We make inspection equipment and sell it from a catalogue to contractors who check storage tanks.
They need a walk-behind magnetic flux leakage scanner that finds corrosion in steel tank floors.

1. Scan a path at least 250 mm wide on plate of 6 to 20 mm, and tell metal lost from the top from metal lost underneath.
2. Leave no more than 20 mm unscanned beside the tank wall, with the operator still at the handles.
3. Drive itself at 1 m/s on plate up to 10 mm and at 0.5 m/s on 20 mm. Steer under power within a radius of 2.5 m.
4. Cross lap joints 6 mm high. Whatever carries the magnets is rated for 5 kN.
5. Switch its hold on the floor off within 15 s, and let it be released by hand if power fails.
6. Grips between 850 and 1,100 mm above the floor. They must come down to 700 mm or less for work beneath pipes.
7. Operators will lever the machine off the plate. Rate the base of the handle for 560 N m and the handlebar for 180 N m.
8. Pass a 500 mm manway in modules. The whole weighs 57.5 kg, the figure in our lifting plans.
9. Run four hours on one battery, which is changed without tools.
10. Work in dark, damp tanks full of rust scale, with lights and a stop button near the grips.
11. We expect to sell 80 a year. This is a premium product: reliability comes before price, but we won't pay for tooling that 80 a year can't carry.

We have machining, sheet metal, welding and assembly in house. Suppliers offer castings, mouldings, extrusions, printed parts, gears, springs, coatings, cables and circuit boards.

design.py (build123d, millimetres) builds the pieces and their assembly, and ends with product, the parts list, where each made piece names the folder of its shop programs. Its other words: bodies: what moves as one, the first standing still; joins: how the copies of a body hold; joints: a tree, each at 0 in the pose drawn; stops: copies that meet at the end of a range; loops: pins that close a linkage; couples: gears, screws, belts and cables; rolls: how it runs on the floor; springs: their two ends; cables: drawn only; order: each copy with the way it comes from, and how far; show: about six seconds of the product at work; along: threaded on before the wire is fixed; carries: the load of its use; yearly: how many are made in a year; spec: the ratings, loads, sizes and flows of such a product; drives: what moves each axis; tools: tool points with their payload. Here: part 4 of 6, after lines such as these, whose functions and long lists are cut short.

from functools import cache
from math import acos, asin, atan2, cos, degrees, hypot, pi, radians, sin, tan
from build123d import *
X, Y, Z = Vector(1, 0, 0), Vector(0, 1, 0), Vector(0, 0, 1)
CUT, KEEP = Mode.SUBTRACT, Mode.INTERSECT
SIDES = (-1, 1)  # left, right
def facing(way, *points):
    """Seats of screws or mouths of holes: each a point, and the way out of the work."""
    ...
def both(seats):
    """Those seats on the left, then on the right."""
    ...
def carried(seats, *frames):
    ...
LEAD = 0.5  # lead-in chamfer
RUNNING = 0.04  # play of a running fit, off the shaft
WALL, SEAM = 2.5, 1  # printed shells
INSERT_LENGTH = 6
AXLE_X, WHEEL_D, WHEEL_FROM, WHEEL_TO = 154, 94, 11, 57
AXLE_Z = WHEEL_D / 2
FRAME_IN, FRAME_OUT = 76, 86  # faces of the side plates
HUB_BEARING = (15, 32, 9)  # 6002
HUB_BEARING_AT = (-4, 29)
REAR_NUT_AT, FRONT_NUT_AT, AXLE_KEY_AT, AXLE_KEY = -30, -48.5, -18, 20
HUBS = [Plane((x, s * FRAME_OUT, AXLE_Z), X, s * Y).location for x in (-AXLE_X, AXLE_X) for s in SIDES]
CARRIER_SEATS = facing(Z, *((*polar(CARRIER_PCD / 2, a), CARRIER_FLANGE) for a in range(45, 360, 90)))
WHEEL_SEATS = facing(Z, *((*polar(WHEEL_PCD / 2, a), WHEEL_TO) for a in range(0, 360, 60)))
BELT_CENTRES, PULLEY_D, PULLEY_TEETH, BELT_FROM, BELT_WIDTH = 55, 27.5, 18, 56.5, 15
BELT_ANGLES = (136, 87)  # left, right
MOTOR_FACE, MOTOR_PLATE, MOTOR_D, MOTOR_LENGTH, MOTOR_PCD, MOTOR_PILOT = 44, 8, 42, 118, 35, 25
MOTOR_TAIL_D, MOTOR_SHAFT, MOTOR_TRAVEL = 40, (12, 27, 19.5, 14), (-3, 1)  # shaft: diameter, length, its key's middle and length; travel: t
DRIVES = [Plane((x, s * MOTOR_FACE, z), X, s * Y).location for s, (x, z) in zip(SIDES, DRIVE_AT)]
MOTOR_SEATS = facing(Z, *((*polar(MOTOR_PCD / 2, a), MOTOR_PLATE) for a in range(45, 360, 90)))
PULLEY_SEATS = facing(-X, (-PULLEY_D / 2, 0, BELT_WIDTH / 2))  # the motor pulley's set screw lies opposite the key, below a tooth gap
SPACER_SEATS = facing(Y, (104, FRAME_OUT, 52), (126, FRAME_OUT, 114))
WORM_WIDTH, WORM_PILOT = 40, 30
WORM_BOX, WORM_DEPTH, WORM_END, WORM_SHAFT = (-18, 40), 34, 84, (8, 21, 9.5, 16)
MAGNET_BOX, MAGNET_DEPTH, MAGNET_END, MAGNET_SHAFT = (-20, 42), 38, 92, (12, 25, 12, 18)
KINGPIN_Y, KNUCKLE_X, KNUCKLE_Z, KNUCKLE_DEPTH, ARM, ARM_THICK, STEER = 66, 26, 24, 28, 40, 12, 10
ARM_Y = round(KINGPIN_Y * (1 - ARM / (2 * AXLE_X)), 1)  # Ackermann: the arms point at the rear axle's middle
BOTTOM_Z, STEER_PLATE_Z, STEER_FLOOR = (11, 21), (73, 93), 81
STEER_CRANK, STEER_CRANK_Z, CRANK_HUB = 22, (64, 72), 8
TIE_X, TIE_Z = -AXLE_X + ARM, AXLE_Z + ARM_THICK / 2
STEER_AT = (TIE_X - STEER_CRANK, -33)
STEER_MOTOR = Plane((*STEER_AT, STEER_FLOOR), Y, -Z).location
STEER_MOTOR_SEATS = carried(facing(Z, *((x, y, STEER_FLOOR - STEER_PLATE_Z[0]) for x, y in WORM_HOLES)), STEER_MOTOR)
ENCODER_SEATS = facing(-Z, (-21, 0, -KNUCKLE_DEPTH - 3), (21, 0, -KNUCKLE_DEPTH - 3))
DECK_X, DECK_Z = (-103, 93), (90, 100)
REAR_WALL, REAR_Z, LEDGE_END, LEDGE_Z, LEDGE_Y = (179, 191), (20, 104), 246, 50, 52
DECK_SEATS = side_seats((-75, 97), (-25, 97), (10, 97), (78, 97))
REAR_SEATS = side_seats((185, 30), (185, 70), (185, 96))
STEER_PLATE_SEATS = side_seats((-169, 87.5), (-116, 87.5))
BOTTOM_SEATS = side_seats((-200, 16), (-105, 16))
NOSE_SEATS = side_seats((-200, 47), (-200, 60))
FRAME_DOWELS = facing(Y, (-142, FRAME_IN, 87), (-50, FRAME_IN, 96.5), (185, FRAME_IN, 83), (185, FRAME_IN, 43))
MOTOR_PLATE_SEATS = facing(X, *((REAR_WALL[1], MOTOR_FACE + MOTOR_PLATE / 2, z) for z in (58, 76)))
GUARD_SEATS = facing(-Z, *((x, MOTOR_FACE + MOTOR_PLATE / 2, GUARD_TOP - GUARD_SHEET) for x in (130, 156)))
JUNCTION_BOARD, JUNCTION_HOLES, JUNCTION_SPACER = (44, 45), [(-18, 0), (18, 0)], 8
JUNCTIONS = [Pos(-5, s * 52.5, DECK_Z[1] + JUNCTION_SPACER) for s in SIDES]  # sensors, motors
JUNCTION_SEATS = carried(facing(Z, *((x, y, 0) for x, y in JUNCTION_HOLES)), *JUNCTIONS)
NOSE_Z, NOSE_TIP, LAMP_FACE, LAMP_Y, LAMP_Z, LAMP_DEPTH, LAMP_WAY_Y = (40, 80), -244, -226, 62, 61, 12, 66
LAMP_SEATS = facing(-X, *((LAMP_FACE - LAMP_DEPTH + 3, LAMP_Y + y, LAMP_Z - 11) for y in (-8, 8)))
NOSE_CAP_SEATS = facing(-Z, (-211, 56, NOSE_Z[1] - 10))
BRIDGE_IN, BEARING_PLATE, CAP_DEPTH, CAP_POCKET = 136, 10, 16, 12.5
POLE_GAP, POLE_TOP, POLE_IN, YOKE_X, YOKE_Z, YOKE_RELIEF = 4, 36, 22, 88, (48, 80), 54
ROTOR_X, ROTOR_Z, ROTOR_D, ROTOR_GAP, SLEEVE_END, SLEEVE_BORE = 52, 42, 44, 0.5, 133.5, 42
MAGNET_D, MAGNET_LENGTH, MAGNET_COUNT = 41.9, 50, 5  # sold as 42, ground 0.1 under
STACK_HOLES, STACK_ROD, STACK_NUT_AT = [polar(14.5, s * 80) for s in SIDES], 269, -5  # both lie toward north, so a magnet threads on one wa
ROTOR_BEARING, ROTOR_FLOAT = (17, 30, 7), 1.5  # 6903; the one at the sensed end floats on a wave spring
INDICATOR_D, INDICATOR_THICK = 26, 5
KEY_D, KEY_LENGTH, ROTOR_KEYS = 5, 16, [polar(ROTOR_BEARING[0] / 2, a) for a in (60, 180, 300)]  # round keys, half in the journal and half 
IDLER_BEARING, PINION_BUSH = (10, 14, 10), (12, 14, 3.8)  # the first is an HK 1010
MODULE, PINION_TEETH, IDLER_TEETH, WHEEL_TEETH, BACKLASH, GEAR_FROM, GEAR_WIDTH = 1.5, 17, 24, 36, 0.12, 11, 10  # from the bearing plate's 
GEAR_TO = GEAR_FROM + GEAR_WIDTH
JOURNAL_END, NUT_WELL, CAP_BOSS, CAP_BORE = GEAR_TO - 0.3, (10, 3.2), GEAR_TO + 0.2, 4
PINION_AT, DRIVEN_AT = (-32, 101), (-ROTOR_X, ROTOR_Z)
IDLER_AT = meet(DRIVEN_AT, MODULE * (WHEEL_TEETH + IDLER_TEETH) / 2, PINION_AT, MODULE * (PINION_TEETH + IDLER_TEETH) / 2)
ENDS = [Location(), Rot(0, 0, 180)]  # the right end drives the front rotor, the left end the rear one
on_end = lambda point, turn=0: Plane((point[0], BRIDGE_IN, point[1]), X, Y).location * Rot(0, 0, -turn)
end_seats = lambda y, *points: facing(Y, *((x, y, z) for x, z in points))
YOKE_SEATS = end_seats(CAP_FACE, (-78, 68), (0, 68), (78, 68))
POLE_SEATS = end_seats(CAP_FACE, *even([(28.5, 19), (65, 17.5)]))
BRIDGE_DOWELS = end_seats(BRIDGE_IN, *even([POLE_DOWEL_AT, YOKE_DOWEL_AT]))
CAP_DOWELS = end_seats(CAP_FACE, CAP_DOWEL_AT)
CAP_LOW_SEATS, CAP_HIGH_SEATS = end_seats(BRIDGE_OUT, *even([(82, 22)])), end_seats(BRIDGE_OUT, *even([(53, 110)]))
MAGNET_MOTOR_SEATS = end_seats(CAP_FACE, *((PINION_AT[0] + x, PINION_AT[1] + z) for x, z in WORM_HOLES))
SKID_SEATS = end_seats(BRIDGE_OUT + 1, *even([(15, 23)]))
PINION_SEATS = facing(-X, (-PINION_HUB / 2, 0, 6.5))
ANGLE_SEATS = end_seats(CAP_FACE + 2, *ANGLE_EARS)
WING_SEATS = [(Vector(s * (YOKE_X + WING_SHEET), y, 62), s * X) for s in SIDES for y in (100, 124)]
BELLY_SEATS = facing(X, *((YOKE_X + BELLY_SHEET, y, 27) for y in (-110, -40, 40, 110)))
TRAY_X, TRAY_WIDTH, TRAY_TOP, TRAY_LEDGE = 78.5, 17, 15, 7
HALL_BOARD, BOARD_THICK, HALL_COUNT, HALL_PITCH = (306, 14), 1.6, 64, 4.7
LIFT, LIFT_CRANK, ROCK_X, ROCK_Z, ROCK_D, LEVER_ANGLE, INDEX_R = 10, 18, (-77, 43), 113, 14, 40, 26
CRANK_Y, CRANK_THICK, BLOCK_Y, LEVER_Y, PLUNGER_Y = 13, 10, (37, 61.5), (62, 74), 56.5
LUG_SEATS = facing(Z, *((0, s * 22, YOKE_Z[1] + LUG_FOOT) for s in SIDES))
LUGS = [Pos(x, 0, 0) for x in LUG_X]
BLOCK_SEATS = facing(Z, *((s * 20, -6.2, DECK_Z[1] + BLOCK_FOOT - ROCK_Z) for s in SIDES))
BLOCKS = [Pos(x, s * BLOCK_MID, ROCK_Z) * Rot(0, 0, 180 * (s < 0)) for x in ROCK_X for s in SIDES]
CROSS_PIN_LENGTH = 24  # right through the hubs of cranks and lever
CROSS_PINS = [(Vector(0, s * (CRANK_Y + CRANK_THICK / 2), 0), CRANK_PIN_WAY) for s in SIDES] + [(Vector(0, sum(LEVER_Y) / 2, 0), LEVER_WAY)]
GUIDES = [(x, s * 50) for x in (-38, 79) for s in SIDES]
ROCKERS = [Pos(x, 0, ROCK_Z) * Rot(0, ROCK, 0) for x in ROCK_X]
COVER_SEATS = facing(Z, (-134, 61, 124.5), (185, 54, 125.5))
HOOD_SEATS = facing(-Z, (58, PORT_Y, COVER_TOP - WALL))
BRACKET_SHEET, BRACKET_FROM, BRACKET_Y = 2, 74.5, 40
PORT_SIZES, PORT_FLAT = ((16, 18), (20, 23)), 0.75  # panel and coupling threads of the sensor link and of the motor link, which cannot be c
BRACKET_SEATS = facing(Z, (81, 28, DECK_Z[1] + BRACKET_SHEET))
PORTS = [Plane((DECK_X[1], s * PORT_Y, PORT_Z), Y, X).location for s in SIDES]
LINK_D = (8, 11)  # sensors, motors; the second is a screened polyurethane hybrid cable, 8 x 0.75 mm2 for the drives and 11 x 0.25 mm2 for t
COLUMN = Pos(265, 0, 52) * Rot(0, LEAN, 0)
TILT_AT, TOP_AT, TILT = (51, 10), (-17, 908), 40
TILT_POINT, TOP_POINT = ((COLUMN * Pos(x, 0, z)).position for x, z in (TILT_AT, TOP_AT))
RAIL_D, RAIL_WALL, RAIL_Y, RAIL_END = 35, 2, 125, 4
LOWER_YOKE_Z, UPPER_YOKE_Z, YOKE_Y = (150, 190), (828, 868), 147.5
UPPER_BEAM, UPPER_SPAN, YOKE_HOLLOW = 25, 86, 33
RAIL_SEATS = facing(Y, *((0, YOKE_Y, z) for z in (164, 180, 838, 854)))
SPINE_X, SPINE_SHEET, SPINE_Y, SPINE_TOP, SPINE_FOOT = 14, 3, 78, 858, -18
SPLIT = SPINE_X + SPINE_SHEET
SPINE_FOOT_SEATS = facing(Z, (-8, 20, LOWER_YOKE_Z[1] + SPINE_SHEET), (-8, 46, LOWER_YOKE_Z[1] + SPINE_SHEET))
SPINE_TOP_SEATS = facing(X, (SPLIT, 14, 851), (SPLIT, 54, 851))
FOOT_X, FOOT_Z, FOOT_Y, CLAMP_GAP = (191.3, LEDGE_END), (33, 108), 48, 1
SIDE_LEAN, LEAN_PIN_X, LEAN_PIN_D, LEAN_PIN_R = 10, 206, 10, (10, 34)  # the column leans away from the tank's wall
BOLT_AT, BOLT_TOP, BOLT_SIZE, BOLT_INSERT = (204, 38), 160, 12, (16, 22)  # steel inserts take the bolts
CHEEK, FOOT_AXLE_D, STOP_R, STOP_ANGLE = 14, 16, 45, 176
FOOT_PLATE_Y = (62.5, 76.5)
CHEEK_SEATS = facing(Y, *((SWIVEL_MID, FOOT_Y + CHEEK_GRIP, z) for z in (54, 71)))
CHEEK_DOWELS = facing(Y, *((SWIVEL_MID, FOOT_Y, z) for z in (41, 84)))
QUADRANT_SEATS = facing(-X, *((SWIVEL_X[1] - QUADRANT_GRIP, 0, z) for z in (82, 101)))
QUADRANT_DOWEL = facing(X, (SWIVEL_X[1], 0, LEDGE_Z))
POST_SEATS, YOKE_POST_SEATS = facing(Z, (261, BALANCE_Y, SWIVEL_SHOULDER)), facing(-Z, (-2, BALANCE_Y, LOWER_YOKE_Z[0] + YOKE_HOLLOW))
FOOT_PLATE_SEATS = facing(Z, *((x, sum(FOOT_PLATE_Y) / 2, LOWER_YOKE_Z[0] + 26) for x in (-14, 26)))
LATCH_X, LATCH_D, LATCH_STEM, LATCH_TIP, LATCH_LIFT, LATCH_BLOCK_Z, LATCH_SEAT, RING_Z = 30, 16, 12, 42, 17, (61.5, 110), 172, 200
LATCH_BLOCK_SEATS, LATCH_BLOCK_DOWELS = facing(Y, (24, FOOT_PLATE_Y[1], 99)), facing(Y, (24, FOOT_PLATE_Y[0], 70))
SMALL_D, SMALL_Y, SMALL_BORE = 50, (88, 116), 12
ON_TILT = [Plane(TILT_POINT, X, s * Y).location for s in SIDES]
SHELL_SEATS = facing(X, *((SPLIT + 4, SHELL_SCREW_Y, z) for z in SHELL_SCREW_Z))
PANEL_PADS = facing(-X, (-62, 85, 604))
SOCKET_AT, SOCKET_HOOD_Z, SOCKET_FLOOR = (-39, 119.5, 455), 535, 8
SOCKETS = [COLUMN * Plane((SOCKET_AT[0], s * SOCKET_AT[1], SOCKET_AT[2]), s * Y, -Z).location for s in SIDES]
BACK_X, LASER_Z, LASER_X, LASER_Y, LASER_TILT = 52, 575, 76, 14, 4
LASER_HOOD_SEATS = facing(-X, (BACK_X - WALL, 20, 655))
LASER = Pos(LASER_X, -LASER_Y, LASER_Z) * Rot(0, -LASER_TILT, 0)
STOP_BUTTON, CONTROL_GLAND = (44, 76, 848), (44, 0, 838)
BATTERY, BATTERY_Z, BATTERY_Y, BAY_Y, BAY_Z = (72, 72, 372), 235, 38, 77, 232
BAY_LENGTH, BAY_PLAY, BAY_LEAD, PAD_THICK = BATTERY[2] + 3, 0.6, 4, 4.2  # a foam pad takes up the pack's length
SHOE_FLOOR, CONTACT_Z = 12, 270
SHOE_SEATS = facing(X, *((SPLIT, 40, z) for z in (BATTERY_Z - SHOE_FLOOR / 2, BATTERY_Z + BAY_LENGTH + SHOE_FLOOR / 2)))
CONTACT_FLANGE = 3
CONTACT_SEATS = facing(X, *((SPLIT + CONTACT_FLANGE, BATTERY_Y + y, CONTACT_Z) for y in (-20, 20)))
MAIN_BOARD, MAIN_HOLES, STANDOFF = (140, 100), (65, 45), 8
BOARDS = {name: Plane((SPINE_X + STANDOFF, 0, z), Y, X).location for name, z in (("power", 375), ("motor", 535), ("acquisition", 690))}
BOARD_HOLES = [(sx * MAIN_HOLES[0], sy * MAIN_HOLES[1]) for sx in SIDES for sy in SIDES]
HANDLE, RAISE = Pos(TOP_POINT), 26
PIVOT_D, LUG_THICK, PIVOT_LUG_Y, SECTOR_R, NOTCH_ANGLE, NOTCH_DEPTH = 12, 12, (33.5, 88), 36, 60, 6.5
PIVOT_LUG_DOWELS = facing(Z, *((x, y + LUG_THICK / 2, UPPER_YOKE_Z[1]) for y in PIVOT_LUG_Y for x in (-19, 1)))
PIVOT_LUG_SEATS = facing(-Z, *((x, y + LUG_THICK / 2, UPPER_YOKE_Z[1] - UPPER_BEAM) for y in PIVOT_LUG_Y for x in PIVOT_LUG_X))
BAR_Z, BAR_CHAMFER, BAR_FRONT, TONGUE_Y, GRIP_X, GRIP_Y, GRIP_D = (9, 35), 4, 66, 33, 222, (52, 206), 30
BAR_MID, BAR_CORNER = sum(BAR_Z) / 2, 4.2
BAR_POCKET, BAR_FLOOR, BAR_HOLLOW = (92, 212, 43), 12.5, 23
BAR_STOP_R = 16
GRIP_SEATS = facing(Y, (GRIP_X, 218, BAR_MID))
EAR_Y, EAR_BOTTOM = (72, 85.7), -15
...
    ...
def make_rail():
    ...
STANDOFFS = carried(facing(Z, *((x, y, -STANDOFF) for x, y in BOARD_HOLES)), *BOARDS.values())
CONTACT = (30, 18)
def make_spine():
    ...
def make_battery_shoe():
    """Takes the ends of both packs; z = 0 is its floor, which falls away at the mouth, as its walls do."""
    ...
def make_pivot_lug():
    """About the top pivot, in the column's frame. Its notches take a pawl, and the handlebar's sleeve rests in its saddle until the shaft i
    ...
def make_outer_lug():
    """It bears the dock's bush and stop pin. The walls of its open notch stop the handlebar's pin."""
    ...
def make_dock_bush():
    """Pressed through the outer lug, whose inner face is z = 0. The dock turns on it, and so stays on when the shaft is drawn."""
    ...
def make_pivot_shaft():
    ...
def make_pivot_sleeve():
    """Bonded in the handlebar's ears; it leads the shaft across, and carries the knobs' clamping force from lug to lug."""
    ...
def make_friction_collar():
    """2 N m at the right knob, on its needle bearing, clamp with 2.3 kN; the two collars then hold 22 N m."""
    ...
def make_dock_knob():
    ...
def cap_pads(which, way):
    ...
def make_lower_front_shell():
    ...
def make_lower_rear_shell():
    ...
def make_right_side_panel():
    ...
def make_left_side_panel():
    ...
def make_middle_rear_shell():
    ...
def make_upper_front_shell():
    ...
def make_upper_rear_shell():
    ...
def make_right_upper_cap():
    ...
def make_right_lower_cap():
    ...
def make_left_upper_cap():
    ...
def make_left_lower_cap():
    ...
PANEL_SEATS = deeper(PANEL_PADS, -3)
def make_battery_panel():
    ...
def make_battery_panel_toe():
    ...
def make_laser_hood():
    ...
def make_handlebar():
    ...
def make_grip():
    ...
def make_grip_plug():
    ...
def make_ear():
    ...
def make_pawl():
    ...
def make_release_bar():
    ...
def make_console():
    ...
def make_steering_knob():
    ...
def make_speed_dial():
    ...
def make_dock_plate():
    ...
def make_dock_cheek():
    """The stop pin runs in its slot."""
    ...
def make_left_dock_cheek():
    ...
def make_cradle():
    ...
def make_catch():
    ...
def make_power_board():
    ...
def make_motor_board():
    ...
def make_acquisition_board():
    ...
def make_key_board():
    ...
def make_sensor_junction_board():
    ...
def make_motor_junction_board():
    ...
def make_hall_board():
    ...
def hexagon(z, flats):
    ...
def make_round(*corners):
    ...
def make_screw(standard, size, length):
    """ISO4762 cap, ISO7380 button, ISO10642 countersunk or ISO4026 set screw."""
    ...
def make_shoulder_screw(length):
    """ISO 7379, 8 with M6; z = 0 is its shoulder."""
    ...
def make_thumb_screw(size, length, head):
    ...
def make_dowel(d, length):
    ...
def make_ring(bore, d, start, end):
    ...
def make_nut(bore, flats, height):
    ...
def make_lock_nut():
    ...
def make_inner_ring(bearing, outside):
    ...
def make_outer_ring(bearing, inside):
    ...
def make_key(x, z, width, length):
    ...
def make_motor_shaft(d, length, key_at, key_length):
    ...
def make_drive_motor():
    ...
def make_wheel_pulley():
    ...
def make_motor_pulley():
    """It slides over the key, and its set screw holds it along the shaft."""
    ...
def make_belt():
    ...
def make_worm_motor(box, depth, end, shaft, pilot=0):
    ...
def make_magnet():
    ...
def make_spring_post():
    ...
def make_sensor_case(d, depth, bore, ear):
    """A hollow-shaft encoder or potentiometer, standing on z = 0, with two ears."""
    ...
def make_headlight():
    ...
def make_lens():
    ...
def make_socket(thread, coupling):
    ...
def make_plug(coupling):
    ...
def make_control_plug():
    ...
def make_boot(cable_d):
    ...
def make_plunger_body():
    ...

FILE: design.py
def make_plunger_pin():
    return make_round((0, -20), (6, -20, LEAD), (6, -8), (8.4, -8), (8.4, -5), (6, -5), (6, 16.1), (14, 16.1), (14, 24), (18, 30), (18, 48, 2), (0, 48))


def make_small_tyre():
    inner, outer = SMALL_Y[0] + 1, SMALL_Y[1] - 1
    grooves = [c for z in (inner + 8, outer - 8) for c in ((SMALL_D, z - 1), (SMALL_D - 2, z), (SMALL_D, z + 1))]
    return make_round((38, inner), (SMALL_D, inner, 2), *grooves, (SMALL_D, outer, 2), (38, outer))


def make_small_hub():
    inner, outer = SMALL_Y[0] + 1, SMALL_Y[1] - 1
    return make_round((17.06, inner), (38, inner), (38, outer), (30, outer), (30, outer - 2), (17.06, outer - 2))


def make_small_race():
    inner, outer = SMALL_Y
    return make_round((SMALL_BORE, inner, 0.3), (20, inner), (20, inner + 0.9), (17, inner + 0.9), (17, outer - 2.9), (20, outer - 2.9), (20, outer), (SMALL_BORE, outer))


def make_ring_pull():
    with BuildPart() as part:
        revolve(profile((0, 1 - LATCH_STEM), (6, 1 - LATCH_STEM, LEAD), (6, 0), (8, 0), (8, 22), (0, 22)), Axis.Z)
        with Locations((0, 0, 33)):
            Torus(11.5, 3.5, rotation=(90, 0, 0))
    return part.part


def make_battery():
    """About the middle of its lower end."""
    wide, deep, long = BATTERY
    with BuildPart() as part:
        extrude(rectangle(level(0), (-deep / 2, deep / 2), (-wide / 2, wide / 2), 10), long)
        z = CONTACT_Z - BATTERY_Z
        extrude(rectangle(across(deep / 2), (-CONTACT[0] / 2 - 1, CONTACT[0] / 2 + 1), (z - CONTACT[1] / 2 - 1, z + CONTACT[1] / 2 + 1)), -8.5, mode=CUT)
        extrude(slot(across(deep / 2), *((p.Y - BATTERY_Y, z) for p, _ in CONTACT_SEATS), 7), -1.5, mode=CUT)
    return part.part


def make_battery_strap():
    """Over the middle of the pack's front, so that it is drawn out square."""
    front, middle = -BATTERY[1] / 2, BATTERY[2] / 2
    path = [(front, middle - 80), (front, middle - 60), (front - 22, middle - 40), (front - 22, middle + 40), (front, middle + 60), (front, middle + 80)]
    with BuildPart() as part:
        extrude(outline(side(-12.5), path + [(x - 2, z) for x, z in reversed(path)]), 25, dir=Y)
    return part.part


def make_battery_pad():
    """Under the upper shoe's floor, at z = 0."""
    with BuildPart() as part:
        extrude(rectangle(level(0), (-34, 6), (-25, 25)), PAD_THICK)
    return part.part


def make_battery_contact():
    with BuildPart() as part:
        extrude(rectangle(across(SPINE_X - 8), (BATTERY_Y - CONTACT[0] / 2, BATTERY_Y + CONTACT[0] / 2), (CONTACT_Z - CONTACT[1] / 2, CONTACT_Z + CONTACT[1] / 2)), 20)
        chamfer(part.faces().sort_by(Axis.X)[0].edges(), 2)
        extrude(slot(across(SPLIT), *((p.Y, p.Z) for p, _ in CONTACT_SEATS), 10), CONTACT_FLANGE)
        clearance(CONTACT_SEATS, 3, CONTACT_FLANGE)
    return part.part


def make_button(thread, bezel, depth):
    return make_round((0, -depth), (thread, -depth), (thread, 0), (bezel, 0), (bezel, 2, 0.8), (thread - 2, 2), (thread - 2, 3.2, 0.6), (0, 3.2))


def make_gland():
    with BuildPart() as part:
        revolve(profile((6, -8), (12, -8), (12, 5.5), (16.7, 5.5), (16.7, 16), (12, 22), (6, 22)), Axis.Z)
        extrude(hexagon(0, 15), 3.5)
        drilled(facing(Z, (0, 0, 4)), 6, 4)
    return part.part


def make_grommet(wall):
    return make_round((5, -wall - 1.5), (12, -wall - 1.5), (13.5, -wall), (12, -wall), (12, 0), (16, 0), (16, 2, 0.8), (5, 2))


def screen_outline(z, room=0.0):
    long, wide = (size / 2 + room for size in SCREEN)
    return rectangle(level(z), (TABLET_X - long, TABLET_X + long), (-wide, wide))


def make_tablet():
    long, wide = TABLET
    with BuildPart() as part:
        extrude(rectangle(level(TABLET_BACK), (TABLET_X - long / 2, TABLET_X + long / 2), (-wide / 2, wide / 2)), TABLET_FACE - TABLET_BACK)
        extrude(rectangle(level(DOCK_Z[1]), (TABLET_X - 98, TABLET_X + 98), (-112, 112), 16), TABLET_BACK - DOCK_Z[1])
        extrude(screen_outline(TABLET_FACE, 1.2), -1.5, mode=CUT)
        for s in SIDES:  # doors over the ports and the battery
            extrude(rectangle(side(s * wide / 2), (TABLET_X - 52, TABLET_X + 58), (65, 95), 5), 1.5, dir=-s * Y, mode=CUT)
        extrude(slot(across(TABLET_X - long / 2), (-70, 92), (70, 92), 7), 3, mode=CUT)
        drilled(facing(Y, TABLET_PORT), 9, 13.5)
    return part.part


def make_screen():
    with BuildPart() as part:
        extrude(screen_outline(TABLET_FACE - 1.5), 1.2)
    return part.part


def make_keypad():
    with BuildPart() as part:
        extrude(slot(level(0), (-24, 0), (24, 0), 22), 0.8)
        extrude(circles(level(0.8), 9, *((x, 0) for x in (-21, -7, 7, 21))), 0.8)
    return part.part


def make_bumper():
    """About the tablet's middle."""
    (x, y), half = (v / 2 for v in TABLET), (TABLET_FACE - TABLET_BACK) / 2 + 4
    a, b = x + BUMPER[0], y + BUMPER[1]
    plan = [(x - 52, y - 20), (x - 52, y + 3), (x - 34, b), (x - 10, b), (a, y - 6), (a, y - 32), (x + 2, y - 46), (x + 2, y - 88), (x - 20, y - 88)]
    with BuildPart() as part:
        add(faceted([(p - k * 3 * (p > x), q - k * 4 * (q > y), s * (half - 6 * (1 - k))) for p, q in plan for s in SIDES for k in (0, 1)]))
        add(zone((-x, x), (-y, y), (4 - half, half - 4)), mode=CUT)
        extrude(rectangle(level(-half), (-x, x - 14), (-y, y - 9), 10), 2 * half, mode=CUT)
        extrude(rectangle(across(x), (0, STRAP_BAR_AT[1] + 8), (-STRAP_BAR[1] / 2, STRAP_BAR[1] / 2), 3), BUMPER[0], mode=CUT)
    return part.part


def make_tablet_plug():
    """z = 0 is the tablet's side; the cable leaves along +x."""
    with BuildPart() as part:
        revolve(profile((0, -12), (9, -12), (9, 0), (13, 0), (13, 38, 1), (0, 38)), Axis.Z)
        extrude(circles(across(0), 10, (0, 30)), 24)
    return part.part


# ================================================================ Where the copies stand

JOURNALS = [end * on_end(at, turn) for end, turn in zip(ENDS, (0, 180)) for at in (DRIVEN_AT, (ROTOR_X, ROTOR_Z))]  # driven, sensed, driven, sensed; north lies to the rear
MAGNET_ROTORS = JOURNALS[::2]
HALL_BOARDS = [Pos(x, 0, TRAY_LEDGE) * Rot(0, 0, 90 if x < 0 else -90) for x in (-TRAY_WIDTH / 2, TRAY_WIDTH / 2, -TRAY_X, TRAY_X)]
IDLER_TURN = meshed(DRIVEN_AT, WHEEL_TEETH, 0, IDLER_AT, IDLER_TEETH)
PINION_TURN = meshed(IDLER_AT, IDLER_TEETH, IDLER_TURN, PINION_AT, PINION_TEETH)
MOTOR_PULLEYS = [drive * Pos(0, 0, BELT_FROM - MOTOR_FACE) for drive in DRIVES]
PINIONS = [end * on_end(PINION_AT, PINION_TURN) for end in ENDS]
ENCODERS = [hub * Pos(0, 0, -KNUCKLE_DEPTH) * Rot(180, 0, 0) for hub in HUBS[:2]]
NUTS = [hub * Pos(0, 0, at) * Rot(180, 0, 0) for hub, at in zip(HUBS, (FRONT_NUT_AT, FRONT_NUT_AT, REAR_NUT_AT, REAR_NUT_AT))]
STEER_CRANK_PLACE = STEER_MOTOR * Pos(0, 0, STEER_FLOOR - STEER_CRANK_Z[1])
LEVER = Pos(ROCK_X[1], 0, ROCK_Z) * Rot(0, -LEVER_ANGLE, 0)
PLUNGER = LEVER * Plane((INDEX_R + 14, PLUNGER_Y, 0), Y, X).location
LINK_SEATS = carried(both(facing(Y, (0, CRANK_Y + CRANK_THICK, LIFT_CRANK))), *ROCKERS)
LIFT_PINS = carried(facing(Y, (LIFT_CRANK, -22.5, 0)), *ROCKERS)
TIE_SEATS = facing(Z, *((TIE_X, s * ARM_Y, TIE_Z) for s in SIDES))
PAWL_SEATS = carried(both(facing(Y, (PAWL_AT[0], TONGUE_Y - PAWL_SOCKET, PAWL_AT[1]))), HANDLE)
ON_TOP = [Plane(TOP_POINT, (COLUMN * Pos(TOP_AT[0], 0, TOP_AT[1] - 1)).position - TOP_POINT, s * Y).location for s in SIDES]  # their x runs down the column
PACK = COLUMN * Pos(SPINE_X - BATTERY[1] / 2, BATTERY_Y, BATTERY_Z)
SHOES = [COLUMN * Pos(0, 0, BATTERY_Z), COLUMN * Pos(0, 0, BATTERY_Z + BAY_LENGTH) * Rot(180, 0, 0)]
TABLET_MIDDLE = DOCK * Pos(TABLET_X, 0, (TABLET_FACE + TABLET_BACK) / 2)
TABLET_CORNERS = [TABLET_MIDDLE * Rot(turn) for turn in ((0, 0, 0), (180, 0, 0), (0, 180, 0), (0, 0, 180))]
STOP_PLACE, = placed(carried(facing(X, STOP_BUTTON), COLUMN))
GLAND_PLACE, = placed(carried(facing(X, CONTROL_GLAND), COLUMN))
CONTROL_PORT = HANDLE * Plane((CONTROL_X, 0, BAR_Z[0]), X, -Z).location
on_console = lambda *points: [HANDLE * Pos(x, y, CONSOLE_TOP) for x, y in points]
BEHIND_WALL = Pos(0, 0, -WALL) * Rot(180, 0, 0)
in_column = lambda seats: carried(seats, COLUMN)
board_seats = lambda holes: facing(Z, *((x, y, BOARD_THICK) for x, y in holes))
CAP_PAD_SEATS = [seat for way in (-X, X) for seat in both(cap_pads("upper", way) + cap_pads("lower", way))]

SCREWS = {  # standard, size, length, seats
    "Carrier screw": ("ISO4762", 5, 16, carried(CARRIER_SEATS, *HUBS)),
    "Wheel screw": ("ISO10642", 4, 16, carried(WHEEL_SEATS, *HUBS)),
    "Encoder screw": ("ISO4762", 3, 8, carried(ENCODER_SEATS, *HUBS[:2])),
    "Steering motor screw": ("ISO10642", 4, 16, STEER_MOTOR_SEATS),
    "Crank set screw": ("ISO4026", 4, 5, carried(facing(-Y, (0, -9, (STEER_CRANK_Z[1] - STEER_CRANK_Z[0]) / 2)), STEER_CRANK_PLACE)),
    "Frame screw": ("ISO10642", 5, 20, both(DECK_SEATS + STEER_PLATE_SEATS + BOTTOM_SEATS + NOSE_SEATS)),
    "Rear screw": ("ISO10642", 6, 20, both(REAR_SEATS)),
    "Spacer screw": ("ISO10642", 5, 40, both(SPACER_SEATS)),
    "Motor plate screw": ("ISO10642", 4, 20, both(MOTOR_PLATE_SEATS)),
    "Drive motor screw": ("ISO7380", 4, 14, carried(MOTOR_SEATS, *DRIVES)),
    "Pulley set screw": ("ISO4026", 4, 5, carried(deeper(PULLEY_SEATS, (PULLEY_D - MOTOR_SHAFT[0]) / 2 - 5), *MOTOR_PULLEYS)),
    "Guard screw": ("ISO7380", 4, 8, both(GUARD_SEATS)),
    "Lamp screw": ("ISO4762", 3, 14, both(LAMP_SEATS)),
    "Nose cap screw": ("ISO4762", 4, 16, both(NOSE_CAP_SEATS)),
    "Cover screw": ("ISO7380", 4, 40, both(COVER_SEATS[:1])),
    "Rear cover screw": ("ISO7380", 4, 30, both(COVER_SEATS[1:])),
    "Hood screw": ("ISO7380", 3, 8, both(HOOD_SEATS)),
    "Bracket screw": ("ISO7380", 4, 10, both(BRACKET_SEATS)),
    "Junction screw": ("ISO7380", 3, 16, deeper(JUNCTION_SEATS, -BOARD_THICK)),
    "Yoke screw": ("ISO10642", 6, 20, carried(YOKE_SEATS, *ENDS)),
    "Pole screw": ("ISO10642", 5, 20, carried(POLE_SEATS, *ENDS)),
    "Magnet motor screw": ("ISO10642", 4, 16, carried(MAGNET_MOTOR_SEATS, *ENDS)),
    "Pinion set screw": ("ISO4026", 4, 5, carried(deeper(PINION_SEATS, -0.5), *PINIONS)),
    "Angle sensor screw": ("ISO4762", 3, 8, carried(ANGLE_SEATS, *ENDS)),
    "Indicator screw": ("ISO10642", 5, 20, carried(facing(Z, (0, 0, GEAR_TO + INDICATOR_THICK)), *JOURNALS[1::2])),
    "Release screw": ("ISO10642", 5, 25, carried(facing(Z, (0, 0, GEAR_TO + INDICATOR_THICK)), *MAGNET_ROTORS)),
    "Lower end screw": ("ISO10642", 5, 35, carried(CAP_LOW_SEATS, *ENDS)),
    "Upper end screw": ("ISO10642", 5, 25, carried(CAP_HIGH_SEATS, *ENDS)),
    "Skid screw": ("ISO10642", 3, 8, carried(SKID_SEATS, *ENDS)),
    "Wing screw": ("ISO7380", 4, 8, carried(WING_SEATS, *ENDS)),
    "Belly screw": ("ISO7380", 4, 8, carried(BELLY_SEATS, *ENDS)),
    "Lug screw": ("ISO4762", 6, 16, carried(LUG_SEATS, *LUGS)),
    "Block screw": ("ISO4762", 5, 16, carried(BLOCK_SEATS, *BLOCKS)),
    "Quadrant screw": ("ISO4762", 10, 25, QUADRANT_SEATS),
    "Cheek screw": ("ISO4762", 8, 20, both(CHEEK_SEATS)),
    "Axle set screw": ("ISO4026", 6, 6, facing(-Z, TILT_POINT - Z * ((FOOT_AXLE_D - RUNNING) / 2 + 6))),
    "Small wheel screw": ("ISO7380", 6, 12, carried(facing(Z, (0, 0, SMALL_Y[1] + 1.6)), *ON_TILT)),
    "Latch block screw": ("ISO10642", 8, 30, in_column(both(LATCH_BLOCK_SEATS))),
    "Foot plate screw": ("ISO4762", 8, 40, in_column(both(FOOT_PLATE_SEATS))),
    "Rail screw": ("ISO10642", 6, 50, in_column(both(RAIL_SEATS))),
    "Spine screw": ("ISO7380", 5, 12, in_column(both(SPINE_FOOT_SEATS) + both(SPINE_TOP_SEATS))),
    "Pivot lug screw": ("ISO4762", 6, 35, in_column(both(PIVOT_LUG_SEATS))),
    "Shoe screw": ("ISO7380", 4, 8, in_column(both(SHOE_SEATS))),
    "Contact screw": ("ISO7380", 3, 6, in_column(CONTACT_SEATS)),
    "Board screw": ("ISO7380", 3, 6, in_column(carried(board_seats(BOARD_HOLES), *BOARDS.values()))),
    "Shell screw": ("ISO7380", 4, 12, in_column(both(SHELL_SEATS))),
    "Cap screw": ("ISO7380", 4, 10, in_column(deeper(CAP_PAD_SEATS, -4))),
    "Laser hood screw": ("ISO7380", 4, 8, in_column(both(LASER_HOOD_SEATS))),
    "Ear screw": ("ISO4762", 6, EAR_SCREW, carried(both(EAR_SEATS), HANDLE)),
    "Grip screw": ("ISO4762", 8, 180, carried(both(GRIP_SEATS), HANDLE)),
    "Release bar screw": ("ISO7380", 4, 16, carried(both(facing(Y, (PAWL_BACK - 5, PAWL_Y + PAWL_THICK / 2, PAWL_TOP))), HANDLE)),
    "Key board screw": ("ISO7380", 3, 6, carried(board_seats(KEY_BOARD_HOLES), HANDLE * Pos(KEY_BOARD_AT))),
    "Console screw": ("ISO4762", 4, 16, carried(CONSOLE_SEATS, HANDLE)),
    "Knob set screw": ("ISO4026", 4, 10, carried(facing(X, (13, 0, 7)), *on_console(KNOB_AT, DIAL_AT))),
    "Dial screw": ("ISO7380", 3, 6, carried(DIAL_SEATS, *on_console(DIAL_AT))),
    "Dock screw": ("ISO10642", 6, 16, carried(both(DOCK_SEATS), DOCK)),
    "Cradle screw": ("ISO7380", 4, 12, carried(both(CRADLE_SEATS), DOCK)),
}

INSERTS = {  # size, mouths
    "Nose cap insert": (4, deeper(SCREWS["Nose cap screw"][3], 10)),
    "Hood insert": (3, deeper(SCREWS["Hood screw"][3], WALL)),
    "Shoe insert": (4, deeper(SCREWS["Shoe screw"][3], SPINE_SHEET)),
    "Shell insert": (4, deeper(SCREWS["Shell screw"][3], 4 + SPINE_SHEET)),
    "Cap insert": (4, in_column(CAP_PAD_SEATS)),
    "Panel insert": (4, in_column(both(PANEL_PADS))),
    "Laser hood insert": (4, deeper(SCREWS["Laser hood screw"][3], WALL)),
    "Console insert": (4, deeper(SCREWS["Console screw"][3], 10)),
    "Cradle insert": (4, deeper(SCREWS["Cradle screw"][3], DOCK_Z[1] - DOCK_Z[0])),
    "Catch insert": (6, carried(facing(-Z, (CATCH_X, 0, DOCK_Z[1])), DOCK)),
}
DOWELS = {  # diameter, length, the end from which each runs along its way
    "Kingpin": (10, 22, [(Vector(-AXLE_X, s * KINGPIN_Y, AXLE_Z + up * 12), up * Z) for s in SIDES for up in SIDES]),
    "Crank pin": (8, 18, facing(-Z, (TIE_X, STEER_AT[1], STEER_CRANK_Z[1]))),
    "Frame dowel": (6, 18, deeper(both(FRAME_DOWELS), 9)),
    "Bridge dowel": (6, 18, carried(deeper(BRIDGE_DOWELS, 9), *ENDS)),
    "End cap dowel": (6, 16, carried(deeper(CAP_DOWELS, 9), *ENDS)),
    "Idler pin": (10, 24, carried(end_seats(BRIDGE_IN + 1, IDLER_AT), *ENDS)),
    "Rotor key": (KEY_D, KEY_LENGTH, carried(key_seats(GEAR_TO + INDICATOR_THICK - KEY_LENGTH), *MAGNET_ROTORS)),
    "Cross pin": (5, CROSS_PIN_LENGTH, deeper(carried(CROSS_PINS[:2], ROCKERS[0]) + carried(CROSS_PINS, ROCKERS[1]), CROSS_PIN_LENGTH / 2)),
    "Lift pin": (8, 45, LIFT_PINS),
    "Stop pin": (10, 18, in_column(deeper(both(facing(-Y, (STOP_AT[0], FOOT_PLATE_Y[0], STOP_AT[1]))), 10))),
    "Lean pin": (LEAN_PIN_D, LEAN_PIN_R[1] - LEAN_PIN_R[0], facing(Z, (LEAN_PIN_X, 0, LEDGE_Z + LEAN_PIN_R[0]))),
    "Cheek dowel": (8, 22, deeper(both(CHEEK_DOWELS), 10)),
    "Quadrant dowel": (10, 20, deeper(QUADRANT_DOWEL, 10)),
    "Pivot lug dowel": (5, 14, in_column(deeper(both(PIVOT_LUG_DOWELS), 7))),
    "Dock stop pin": (DOCK_STOP_D, 35, carried(facing(Z, (DOCK_STOP_R, 0, PIVOT_LUG_Y[1] + 1)), *ON_TOP)),
    "Handlebar stop pin": (6, 26, carried(both(facing(Y, (BAR_STOP_R, EAR_Y[0] + 1, 0))), HANDLE)),
    "Latch block dowel": (10, 20, in_column(deeper(both(LATCH_BLOCK_DOWELS), 10))),
}


def copies(piece, places):
    return [place * piece for place in places]


def screws(name):
    *kind, seats = SCREWS[name]
    return copies(make_screw(*kind), placed(seats))


def inserts(name):
    size, seats = INSERTS[name]
    return copies(make_ring(size, size + 1, -INSERT_LENGTH, 0), placed(seats))


def dowels(name):
    *kind, seats = DOWELS[name]
    return copies(make_dowel(*kind), placed(seats))


def up(z, frames):
    return [frame * Pos(0, 0, z) for frame in frames]


def sideways(frame, y):
    return [frame * Pos(0, s * y, 0) for s in SIDES]


if __name__ == "__main__":
    HERE = Location()
    hub_bearings = [hub * Pos(0, 0, z) for hub in HUBS for z in HUB_BEARING_AT]
    rotor_middles = up(-BRIDGE_IN, MAGNET_ROTORS)
    lamps = [Pos(LAMP_FACE, s * LAMP_Y, LAMP_Z) for s in SIDES]
    pots = on_console(KNOB_AT, DIAL_AT)
    stack_seats = carried(facing(Z, *((x, y, STACK_NUT_AT) for x, y in STACK_HOLES)), *JOURNALS)
    links = [[port, socket] for port, socket in zip(PORTS, SOCKETS)]  # sensors, motors
    sockets, plugs, boots = [make_socket(*sizes) for sizes in PORT_SIZES], [make_plug(coupling) for _, coupling in PORT_SIZES], [make_boot(d) for d in LINK_D]
    socket_nuts = [[port * Pos(0, 0, -BRACKET_SHEET - 3), socket * Pos(0, 0, -SOCKET_FLOOR - 3)] for port, socket in links]
    on_lugs = lambda y: [COLUMN * Pos(TOP_AT[0], s * (y + LUG_THICK / 2), TOP_AT[1]) for s in SIDES]
    assembly = Compound(children=[
        # chassis
        HERE * make_deck(),  # Deck-1
        HERE * make_left_side_plate(),  # Left side plate-1
        HERE * make_right_side_plate(),  # Right side plate-1
        HERE * make_steering_plate(),  # Steering plate-1
        HERE * make_bottom_plate(),  # Bottom plate-1
        HERE * make_rear_attachment(),  # Rear attachment-1
        HERE * make_nose(),  # Nose-1
        HERE * make_nose_cap(),  # Nose cap-1
        *copies(make_headlight(), lamps),  # Headlight
        *copies(make_lens(), lamps),  # Headlight lens
        HERE * make_head_cover(),  # Head cover-1
        HERE * make_window(),  # Window-1
        HERE * make_port_hood(),  # Port hood-1
        HERE * make_port_bracket(),  # Port bracket-1
        PORTS[0] * sockets[0],  # Head socket-1
        SOCKETS[0] * sockets[0],  # Column socket-1
        *copies(sockets[1], links[1]),  # Motor socket
        *copies(make_nut(PORT_SIZES[0][0], 19, 3), socket_nuts[0]),  # Socket nut
        *copies(make_ring(PORT_SIZES[1][0], 24, 0, 3), socket_nuts[1]),  # Motor socket nut
        *copies(plugs[0], links[0]),  # Link plug
        *copies(plugs[1], links[1]),  # Motor plug
        *copies(boots[0], links[0]),  # Sensor boot
        *copies(boots[1], links[1]),  # Motor boot
        JUNCTIONS[0] * make_sensor_junction_board(),  # Sensor junction board-1
        JUNCTIONS[1] * make_motor_junction_board(),  # Motor junction board-1
        *copies(make_ring(3.2, 6, -JUNCTION_SPACER, 0), placed(JUNCTION_SEATS)),  # Junction spacer
        # wheels: front left, front right, rear left, rear right
        *copies(make_wheel(), HUBS),  # Wheel
        *copies(make_tyre(), HUBS),  # Tyre
        *copies(make_hub_carrier(), HUBS),  # Hub carrier
        *copies(make_inner_ring(HUB_BEARING, 20.4), hub_bearings),  # Hub inner ring
        *copies(make_outer_ring(HUB_BEARING, 20.6), hub_bearings),  # Hub outer ring
        *copies(make_bearing_spacer(), up(HUB_BEARING_AT[0] + HUB_BEARING[2], HUBS)),  # Bearing spacer
        *copies(make_front_axle(), HUBS[:2]),  # Front axle
        *copies(make_rear_axle(), HUBS[2:]),  # Rear axle
        *copies(make_ring(8.4, 16, 0, 1.6), NUTS),  # Axle washer
        *copies(make_lock_nut(), up(1.6, NUTS)),  # Axle nut
        # drive
        *copies(make_key(3.2, AXLE_KEY_AT, 3, AXLE_KEY), HUBS[2:]),  # Axle key
        *copies(make_wheel_pulley(), up(BELT_FROM - FRAME_OUT, HUBS[2:])),  # Wheel pulley
        *copies(make_motor_pulley(), MOTOR_PULLEYS),  # Motor pulley
        *copies(make_belt(), [side(s * (BELT_FROM + BELT_WIDTH / 2)).location * Pos(AXLE_X, AXLE_Z) * Rot(0, 0, a) for s, a in zip(SIDES, BELT_ANGLES)]),  # Belt
        *copies(make_drive_motor(), DRIVES),  # Drive motor
        *copies(make_motor_shaft(*MOTOR_SHAFT), DRIVES),  # Drive motor shaft
        HERE * make_left_motor_plate(),  # Left motor plate-1
        HERE * make_motor_plate(),  # Motor plate-1
        *copies(make_motor_spacer(), placed(deeper(both(SPACER_SEATS), FRAME_OUT - MOTOR_FACE - MOTOR_PLATE))),  # Motor spacer
        HERE * make_belt_guard(),  # Belt guard-1
        *copies(make_belt_cover(), [Pos(0, -FRAME_IN - MOTOR_FACE - MOTOR_PLATE, 0), HERE]),  # Belt cover
        # steering
        *copies(make_knuckle(), HUBS[:2]),  # Knuckle
        *copies(make_kingpin_bush(), placed(kingpin_seats(BOTTOM_Z[1], Z) + kingpin_seats(STEER_PLATE_Z[0], -Z))),  # Kingpin bush
        *copies(make_encoder_collar(), up(0.5 - KNUCKLE_DEPTH, HUBS[:2])),  # Encoder collar
        *copies(make_sensor_case(32, 20, 16.06, 3), ENCODERS),  # Encoder
        *copies(make_ring(10, 16, -0.5, -FRONT_NUT_AT - KNUCKLE_DEPTH), ENCODERS),  # Encoder rotor
        Pos(TIE_X, 0, TIE_Z + 0.1) * make_tie_rod(),  # Tie rod-1
        *copies(make_shoulder_screw(6), placed(TIE_SEATS + LINK_SEATS)),  # Link screw
        STEER_MOTOR * make_worm_motor(WORM_BOX, WORM_DEPTH, WORM_END, WORM_SHAFT),  # Steering motor-1
        STEER_MOTOR * make_motor_shaft(*WORM_SHAFT),  # Steering motor shaft-1
        STEER_CRANK_PLACE * make_steering_crank(),  # Steering crank-1
        # magnet bridge: right end, left end
        HERE * make_yoke(),  # Yoke-1
        *copies(make_pole(), ENDS),  # Pole
        *copies(make_bearing_plate(), ENDS),  # Bearing plate
        *copies(make_end_cap(), ENDS),  # End cap
        *copies(make_wall_skid(), ENDS),  # Wall skid
        *copies(make_wing(), ENDS),  # Wing
        HERE * make_belly_plate(),  # Belly plate-1
        *copies(make_tunnel_liner(), rotor_middles),  # Tunnel liner
        *copies(make_rotor_sleeve(), rotor_middles),  # Rotor sleeve
        *copies(make_magnet(), [m * Pos(0, 0, (k - MAGNET_COUNT / 2) * MAGNET_LENGTH) for m in rotor_middles for k in range(MAGNET_COUNT)]),  # Magnet
        *copies(make_journal(), JOURNALS),  # Journal
        *copies(make_round((0, -STACK_ROD), (3, -STACK_ROD, 0.3), (3, 0, 0.3), (0, 0)), [m * Pos(x, y, STACK_ROD / 2) for m in rotor_middles for x, y in STACK_HOLES]),  # Stack rod
        *copies(make_nut(3, 5.5, 2.4), placed(stack_seats)),  # Stack nut
        *copies(make_inner_ring(ROTOR_BEARING, 21.2), JOURNALS),  # Rotor inner ring
        *copies(make_outer_ring(ROTOR_BEARING, 21.4), JOURNALS),  # Rotor outer ring
        *copies(make_ring(26, ROTOR_BEARING[1] - 0.2, 0, ROTOR_FLOAT), up(ROTOR_BEARING[2], JOURNALS[1::2])),  # Rotor wave spring
        *copies(make_rotor_gear(), MAGNET_ROTORS),  # Rotor gear
        *copies(make_idler(), [end * on_end(IDLER_AT, IDLER_TURN) for end in ENDS]),  # Idler
        *copies(make_ring(IDLER_BEARING[0] + RUNNING, IDLER_BEARING[1], 0, IDLER_BEARING[2]), up(GEAR_TO - IDLER_BEARING[2] - 0.4, [end * on_end(IDLER_AT) for end in ENDS])),  # Idler bearing
        *copies(make_pinion(), PINIONS),  # Pinion
        *copies(make_pinion_bush(), up(CAP_BOSS + 0.1, PINIONS)),  # Pinion bush
        *copies(make_worm_motor(MAGNET_BOX, MAGNET_DEPTH, MAGNET_END, MAGNET_SHAFT, WORM_PILOT), [end * on_end(PINION_AT) for end in ENDS]),  # Magnet motor
        *copies(make_motor_shaft(*MAGNET_SHAFT), PINIONS),  # Magnet motor shaft
        *copies(make_sensor_case(32, 9, 21.06, 2), up(BEARING_PLATE, JOURNALS[1::2])),  # Angle sensor
        *copies(make_ring(ROTOR_BEARING[0], 21, ROTOR_BEARING[2], GEAR_TO), JOURNALS[1::2]),  # Angle sensor rotor
        *copies(make_indicator(), up(GEAR_TO, JOURNALS[1::2])),  # Indicator
        *copies(make_release_dog(), up(GEAR_TO, MAGNET_ROTORS)),  # Release dog
        *copies(make_nut(5, 8, 2.5), up(GEAR_TO - 2.7, MAGNET_ROTORS)),  # Release nut
        HERE * make_leakage_tray(),  # Leakage tray-1
        *copies(make_reluctance_tray(), [Pos(s * TRAY_X, 0, 0) for s in SIDES]),  # Reluctance tray
        *copies(make_hall_board(), HALL_BOARDS),  # Hall board
        *copies(make_potting(), HALL_BOARDS),  # Potting
        # bridge height
        *copies(make_lift_lug(), LUGS),  # Lift lug
        *copies(make_guide_pin(), [Pos(x, y, YOKE_Z[1]) for x, y in GUIDES]),  # Guide pin
        *copies(make_guide_bush(), [Pos(x, y, DECK_Z[1]) for x, y in GUIDES]),  # Guide bush
        *copies(make_rock_shaft(), ROCKERS),  # Rock shaft
        *copies(make_lift_crank(), [p for r in ROCKERS for p in sideways(r, CRANK_Y + CRANK_THICK / 2)]),  # Lift crank
        *copies(make_shaft_spacer(), placed(carried(both(facing(Y, (0, CRANK_Y + CRANK_THICK + 0.15, 0))), *ROCKERS))),  # Shaft spacer
        *copies(make_lift_link(), [Plane(p + w * 0.1, X, w).location for p, w in LINK_SEATS[:2]]),  # Lift link
        *copies(make_shaft_block(), BLOCKS[:3]),  # Shaft block
        BLOCKS[3] * make_index_block(),  # Index block-1
        LEVER * make_height_lever(),  # Height lever-1
        PLUNGER * make_plunger_body(),  # Plunger body-1
        PLUNGER * make_plunger_pin(),  # Plunger pin-1
        # foot
        HERE * make_foot_block(),  # Foot block-1
        *copies(make_brass_bolt(), sideways(Pos(BOLT_AT[0], 0, FOOT_Z[1]), BOLT_AT[1])),  # Brass bolt
        *copies(make_ring(BOLT_SIZE, BOLT_INSERT[0], -BOLT_INSERT[1], 0), sideways(Pos(BOLT_AT[0], 0, LEDGE_Z), BOLT_AT[1])),  # Bolt insert
        HERE * make_swivel(),  # Swivel-1
        *copies(make_spring_post(), placed(both(POST_SEATS) + in_column(both(YOKE_POST_SEATS)))),  # Spring post
        *copies(make_balance_spring(), [Plane(low, Y, high - low).location for low, high in BALANCE_ENDS]),  # Balance spring
        HERE * make_left_cheek(),  # Left cheek-1
        HERE * make_right_cheek(),  # Right cheek-1
        HERE * make_quadrant(),  # Quadrant-1
        ON_TILT[1] * make_foot_axle(),  # Foot axle-1
        *copies(make_small_tyre(), ON_TILT),  # Small tyre
        *copies(make_small_hub(), ON_TILT),  # Small hub
        *copies(make_small_race(), ON_TILT),  # Small race
        *copies(make_ring(22, 30, SMALL_Y[1] - 3, SMALL_Y[1] - 2), ON_TILT),  # Small seal
        *copies(make_ring(6.4, 18, 0, 1.6), up(SMALL_Y[1], ON_TILT)),  # Small wheel washer
        # column
        *copies(make_foot_bush(), up(FOOT_PLATE_Y[1], ON_TILT)),  # Foot bush
        COLUMN * make_left_foot_plate(),  # Left foot plate-1
        COLUMN * make_right_foot_plate(),  # Right foot plate-1
        COLUMN * make_latch_block(),  # Latch block-1
        COLUMN * Pos(LATCH_X, 0, 0) * make_latch_pin(),  # Latch pin-1
        COLUMN * Pos(LATCH_X, 0, LATCH_COLLAR) * make_latch_spring(),  # Latch spring-1
        COLUMN * Plane((LATCH_X + LATCH_STEM / 2, 0, RING_Z), Z, X).location * make_ring_pull(),  # Ring pull-1
        COLUMN * make_lower_yoke(),  # Lower yoke-1
        COLUMN * make_upper_yoke(),  # Upper yoke-1
        *copies(make_rail(), sideways(COLUMN, RAIL_Y)),  # Rail
        COLUMN * make_spine(),  # Spine-1
        *copies(make_ring(3, 4.2, 0, STANDOFF), placed(in_column(STANDOFFS))),  # Standoff
        *copies(make_battery_shoe(), SHOES),  # Battery shoe
        *copies(make_battery_pad(), sideways(SHOES[1], BATTERY_Y)),  # Battery pad
        COLUMN * make_battery_contact(),  # Battery contact-1
        PACK * make_battery(),  # Battery-1
        PACK * make_battery_strap(),  # Battery strap-1
        COLUMN * BOARDS["power"] * make_power_board(),  # Power board-1
        COLUMN * BOARDS["motor"] * make_motor_board(),  # Motor board-1
        COLUMN * BOARDS["acquisition"] * make_acquisition_board(),  # Acquisition board-1
        COLUMN * make_lower_front_shell(),  # Lower front shell-1
        COLUMN * make_lower_rear_shell(),  # Lower rear shell-1
        COLUMN * make_left_side_panel(),  # Left side panel-1
        COLUMN * make_right_side_panel(),  # Right side panel-1
        COLUMN * make_middle_rear_shell(),  # Middle rear shell-1
        COLUMN * make_upper_front_shell(),  # Upper front shell-1
        COLUMN * make_upper_rear_shell(),  # Upper rear shell-1
        COLUMN * make_left_upper_cap(),  # Left upper cap-1
        COLUMN * make_right_upper_cap(),  # Right upper cap-1
        COLUMN * make_left_lower_cap(),  # Left lower cap-1
        COLUMN * make_right_lower_cap(),  # Right lower cap-1
        COLUMN * make_battery_panel(),  # Battery panel-1
        COLUMN * make_battery_panel_toe(),  # Battery panel toe-1
        *copies(make_thumb_screw(4, 8, 14), placed(in_column(both(PANEL_SEATS)))),  # Panel screw
        COLUMN * make_laser_hood(),  # Laser hood-1
        COLUMN * LASER * make_round((0, -3), (12, -3, 1), (12, 36), (0, 36)),  # Line laser-1
        COLUMN * Pos(LASER_X, LASER_Y, LASER_Z) * make_round((0, -4), (20, -4, 2), (20, 0), (16, 0), (16, 22), (0, 22)),  # Rear lamp-1
        STOP_PLACE * make_round((0, -20), (16, -20), (16, 0), (27, 0), (27, 4), (18, 9), (0, 9)),  # Stop switch-1
        STOP_PLACE * make_round((0, 9), (14, 9), (14, 13), (32, 13), (32, 20), (24, 25), (0, 26)),  # Stop button-1
        STOP_PLACE * BEHIND_WALL * make_nut(16, 19, 3),  # Stop nut-1
        GLAND_PLACE * make_gland(),  # Gland-1
        GLAND_PLACE * BEHIND_WALL * make_nut(12, 15, 3),  # Gland nut-1
        *copies(make_pivot_lug(), on_lugs(PIVOT_LUG_Y[0])),  # Pivot lug
        *copies(make_outer_lug(), on_lugs(PIVOT_LUG_Y[1])),  # Outer lug
        *copies(make_dock_bush(), up(PIVOT_LUG_Y[1], ON_TOP)),  # Dock bush
        ON_TOP[1] * make_pivot_shaft(),  # Pivot shaft-1
        *copies(make_friction_collar(), up(PIVOT_LUG_Y[1] + LUG_THICK, ON_TOP)),  # Friction collar
        ON_TOP[0] * Pos(0, 0, DOCK_CHEEK_Y[1]) * make_ring(10.5, 25, 0, KNOB_WASHER),  # Knob washer-1
        ON_TOP[1] * Pos(0, 0, DOCK_CHEEK_Y[1]) * make_ring(10.05, 24, 0, KNOB_WASHER),  # Knob bearing-1
        *copies(make_dock_knob(), up(DOCK_CHEEK_Y[1] + KNOB_WASHER, ON_TOP)),  # Dock knob
        COLUMN * Pos(*GROMMET_AT, UPPER_YOKE_Z[1]) * make_grommet(UPPER_YOKE_Z[1] - UPPER_YOKE_Z[0] - YOKE_HOLLOW),  # Grommet-1
        # handlebar
        HANDLE * make_handlebar(),  # Handlebar-1
        *copies(make_ear(), sideways(HANDLE, sum(EAR_Y) / 2)),  # Ear
        ON_TOP[1] * make_pivot_sleeve(),  # Pivot sleeve-1
        *copies(make_grip(), placed(carried(both(facing(Y, (GRIP_X, GRIP_Y[0] + 2, BAR_MID))), HANDLE))),  # Grip
        *copies(make_grip_plug(), placed(carried(both(facing(-Y, (GRIP_X, GRIP_Y[0] + 2, BAR_MID)) + facing(Y, (GRIP_X, GRIP_Y[1] - 2, BAR_MID))), HANDLE))),  # Grip plug
        *copies(make_pawl(), sideways(HANDLE, PAWL_Y)),  # Pawl
        *copies(make_shoulder_screw(PAWL_SHOULDER), placed(PAWL_SEATS)),  # Pawl screw

        *copies(make_pawl_spring(), placed(carried(both(facing(X, (PAWL_BACK - PAWL_GROOVE, PAWL_Y, PAWL_SPRING_Z))), HANDLE))),  # Pawl spring
        HANDLE * Pos(PAWL_BACK - 5, 0, PAWL_TOP) * Rot(90, 0, 0) * make_release_bar(),  # Release bar-1
        CONTROL_PORT * make_socket(CONTROL_THREAD, CONTROL_THREAD),  # Control socket-1
        HANDLE * Pos(CONTROL_X, 0, BAR_FLOOR) * make_nut(CONTROL_THREAD, 15, 3),  # Control socket nut-1
        CONTROL_PORT * make_control_plug(),  # Control plug-1
        HANDLE * Pos(KEY_BOARD_AT) * make_key_board(),  # Key board-1
        HANDLE * make_console(),  # Console-1
        *copies(make_button(12, 15, 14), on_console(*KEYS_AT[:3])),  # Key
        on_console(KEYS_AT[3])[0] * make_button(12, 15, 14),  # Power key-1
        *copies(make_nut(12, 14, 2), [p * BEHIND_WALL for p in on_console(*KEYS_AT)]),  # Key nut
        *copies(make_button(16, 22, 14), on_console(THUMB_AT)),  # Thumb button
        *copies(make_nut(16, 19, 3), [p * BEHIND_WALL for p in on_console(THUMB_AT)]),  # Thumb button nut
        *copies(make_round((0, -13), (16, -13), (16, -WALL), (9, -WALL), (9, 2.6), (6.06, 2.6), (6.06, -8.1), (0, -8.1)), pots),  # Potentiometer
        *copies(make_round((0, -8), (6, -8), (6, 11, LEAD), (3, 11), (3, 5), (0, 5)), pots),  # Potentiometer shaft
        *copies(make_nut(9, 12, 2), pots),  # Potentiometer nut
        pots[0] * make_steering_knob(),  # Steering knob-1
        pots[1] * make_speed_dial(),  # Speed dial-1
        # dock and tablet
        DOCK * make_dock_plate(),  # Dock plate-1
        sideways(DOCK, sum(DOCK_CHEEK_Y) / 2)[0] * make_left_dock_cheek(),  # Left dock cheek-1
        sideways(DOCK, sum(DOCK_CHEEK_Y) / 2)[1] * make_dock_cheek(),  # Dock cheek-1
        DOCK * make_cradle(),  # Cradle-1
        DOCK * make_catch(),  # Catch-1
        DOCK * Pos(CATCH_X, 0, DOCK_Z[0]) * Rot(180, 0, 0) * make_thumb_screw(6, 12, 20),  # Catch screw-1
        DOCK * make_tablet(),  # Tablet-1
        DOCK * make_screen(),  # Tablet screen-1
        *copies(make_keypad(), [DOCK * Pos(x, y, TABLET_FACE) for x, y in KEYPADS]),  # Tablet keypad
        *copies(make_bumper(), TABLET_CORNERS),  # Tablet bumper
        *copies(make_dowel(*STRAP_BAR), [corner * Pos(*STRAP_BAR_AT, -STRAP_BAR[1] / 2) for corner in TABLET_CORNERS]),  # Strap bar
        DOCK * Plane(DUST_CAP_AT, X, Y).location * make_round((0, 0), (6, 0), (6, 2), (14, 2, 1), (14, 12), (9, 12), (9, 5), (0, 5)),  # Dust cap-1
        DOCK * Plane(Vector(TABLET_PORT) - Y * 1.5, X, Y).location * make_tablet_plug(),  # Tablet plug-1
        # screws, inserts and dowels
        *screws("Carrier screw"),  # Carrier screw
        *screws("Wheel screw"),  # Wheel screw
        *screws("Encoder screw"),  # Encoder screw
        *screws("Steering motor screw"),  # Steering motor screw
        *screws("Crank set screw"),  # Crank set screw
        *screws("Frame screw"),  # Frame screw
        *screws("Rear screw"),  # Rear screw
        *screws("Spacer screw"),  # Spacer screw
        *screws("Motor plate screw"),  # Motor plate screw
        *screws("Drive motor screw"),  # Drive motor screw
        *screws("Pulley set screw"),  # Pulley set screw
        *screws("Guard screw"),  # Guard screw
        *screws("Lamp screw"),  # Lamp screw
        *screws("Nose cap screw"),  # Nose cap screw
        *screws("Cover screw"),  # Cover screw
        *screws("Rear cover screw"),  # Rear cover screw
        *screws("Hood screw"),  # Hood screw
        *screws("Bracket screw"),  # Bracket screw
        *screws("Junction screw"),  # Junction screw
        *screws("Yoke screw"),  # Yoke screw
        *screws("Pole screw"),  # Pole screw
        *screws("Magnet motor screw"),  # Magnet motor screw
        *screws("Pinion set screw"),  # Pinion set screw
        *screws("Angle sensor screw"),  # Angle sensor screw
        *screws("Indicator screw"),  # Indicator screw
        *screws("Release screw"),  # Release screw
        *screws("Lower end screw"),  # Lower end screw
        *screws("Upper end screw"),  # Upper end screw
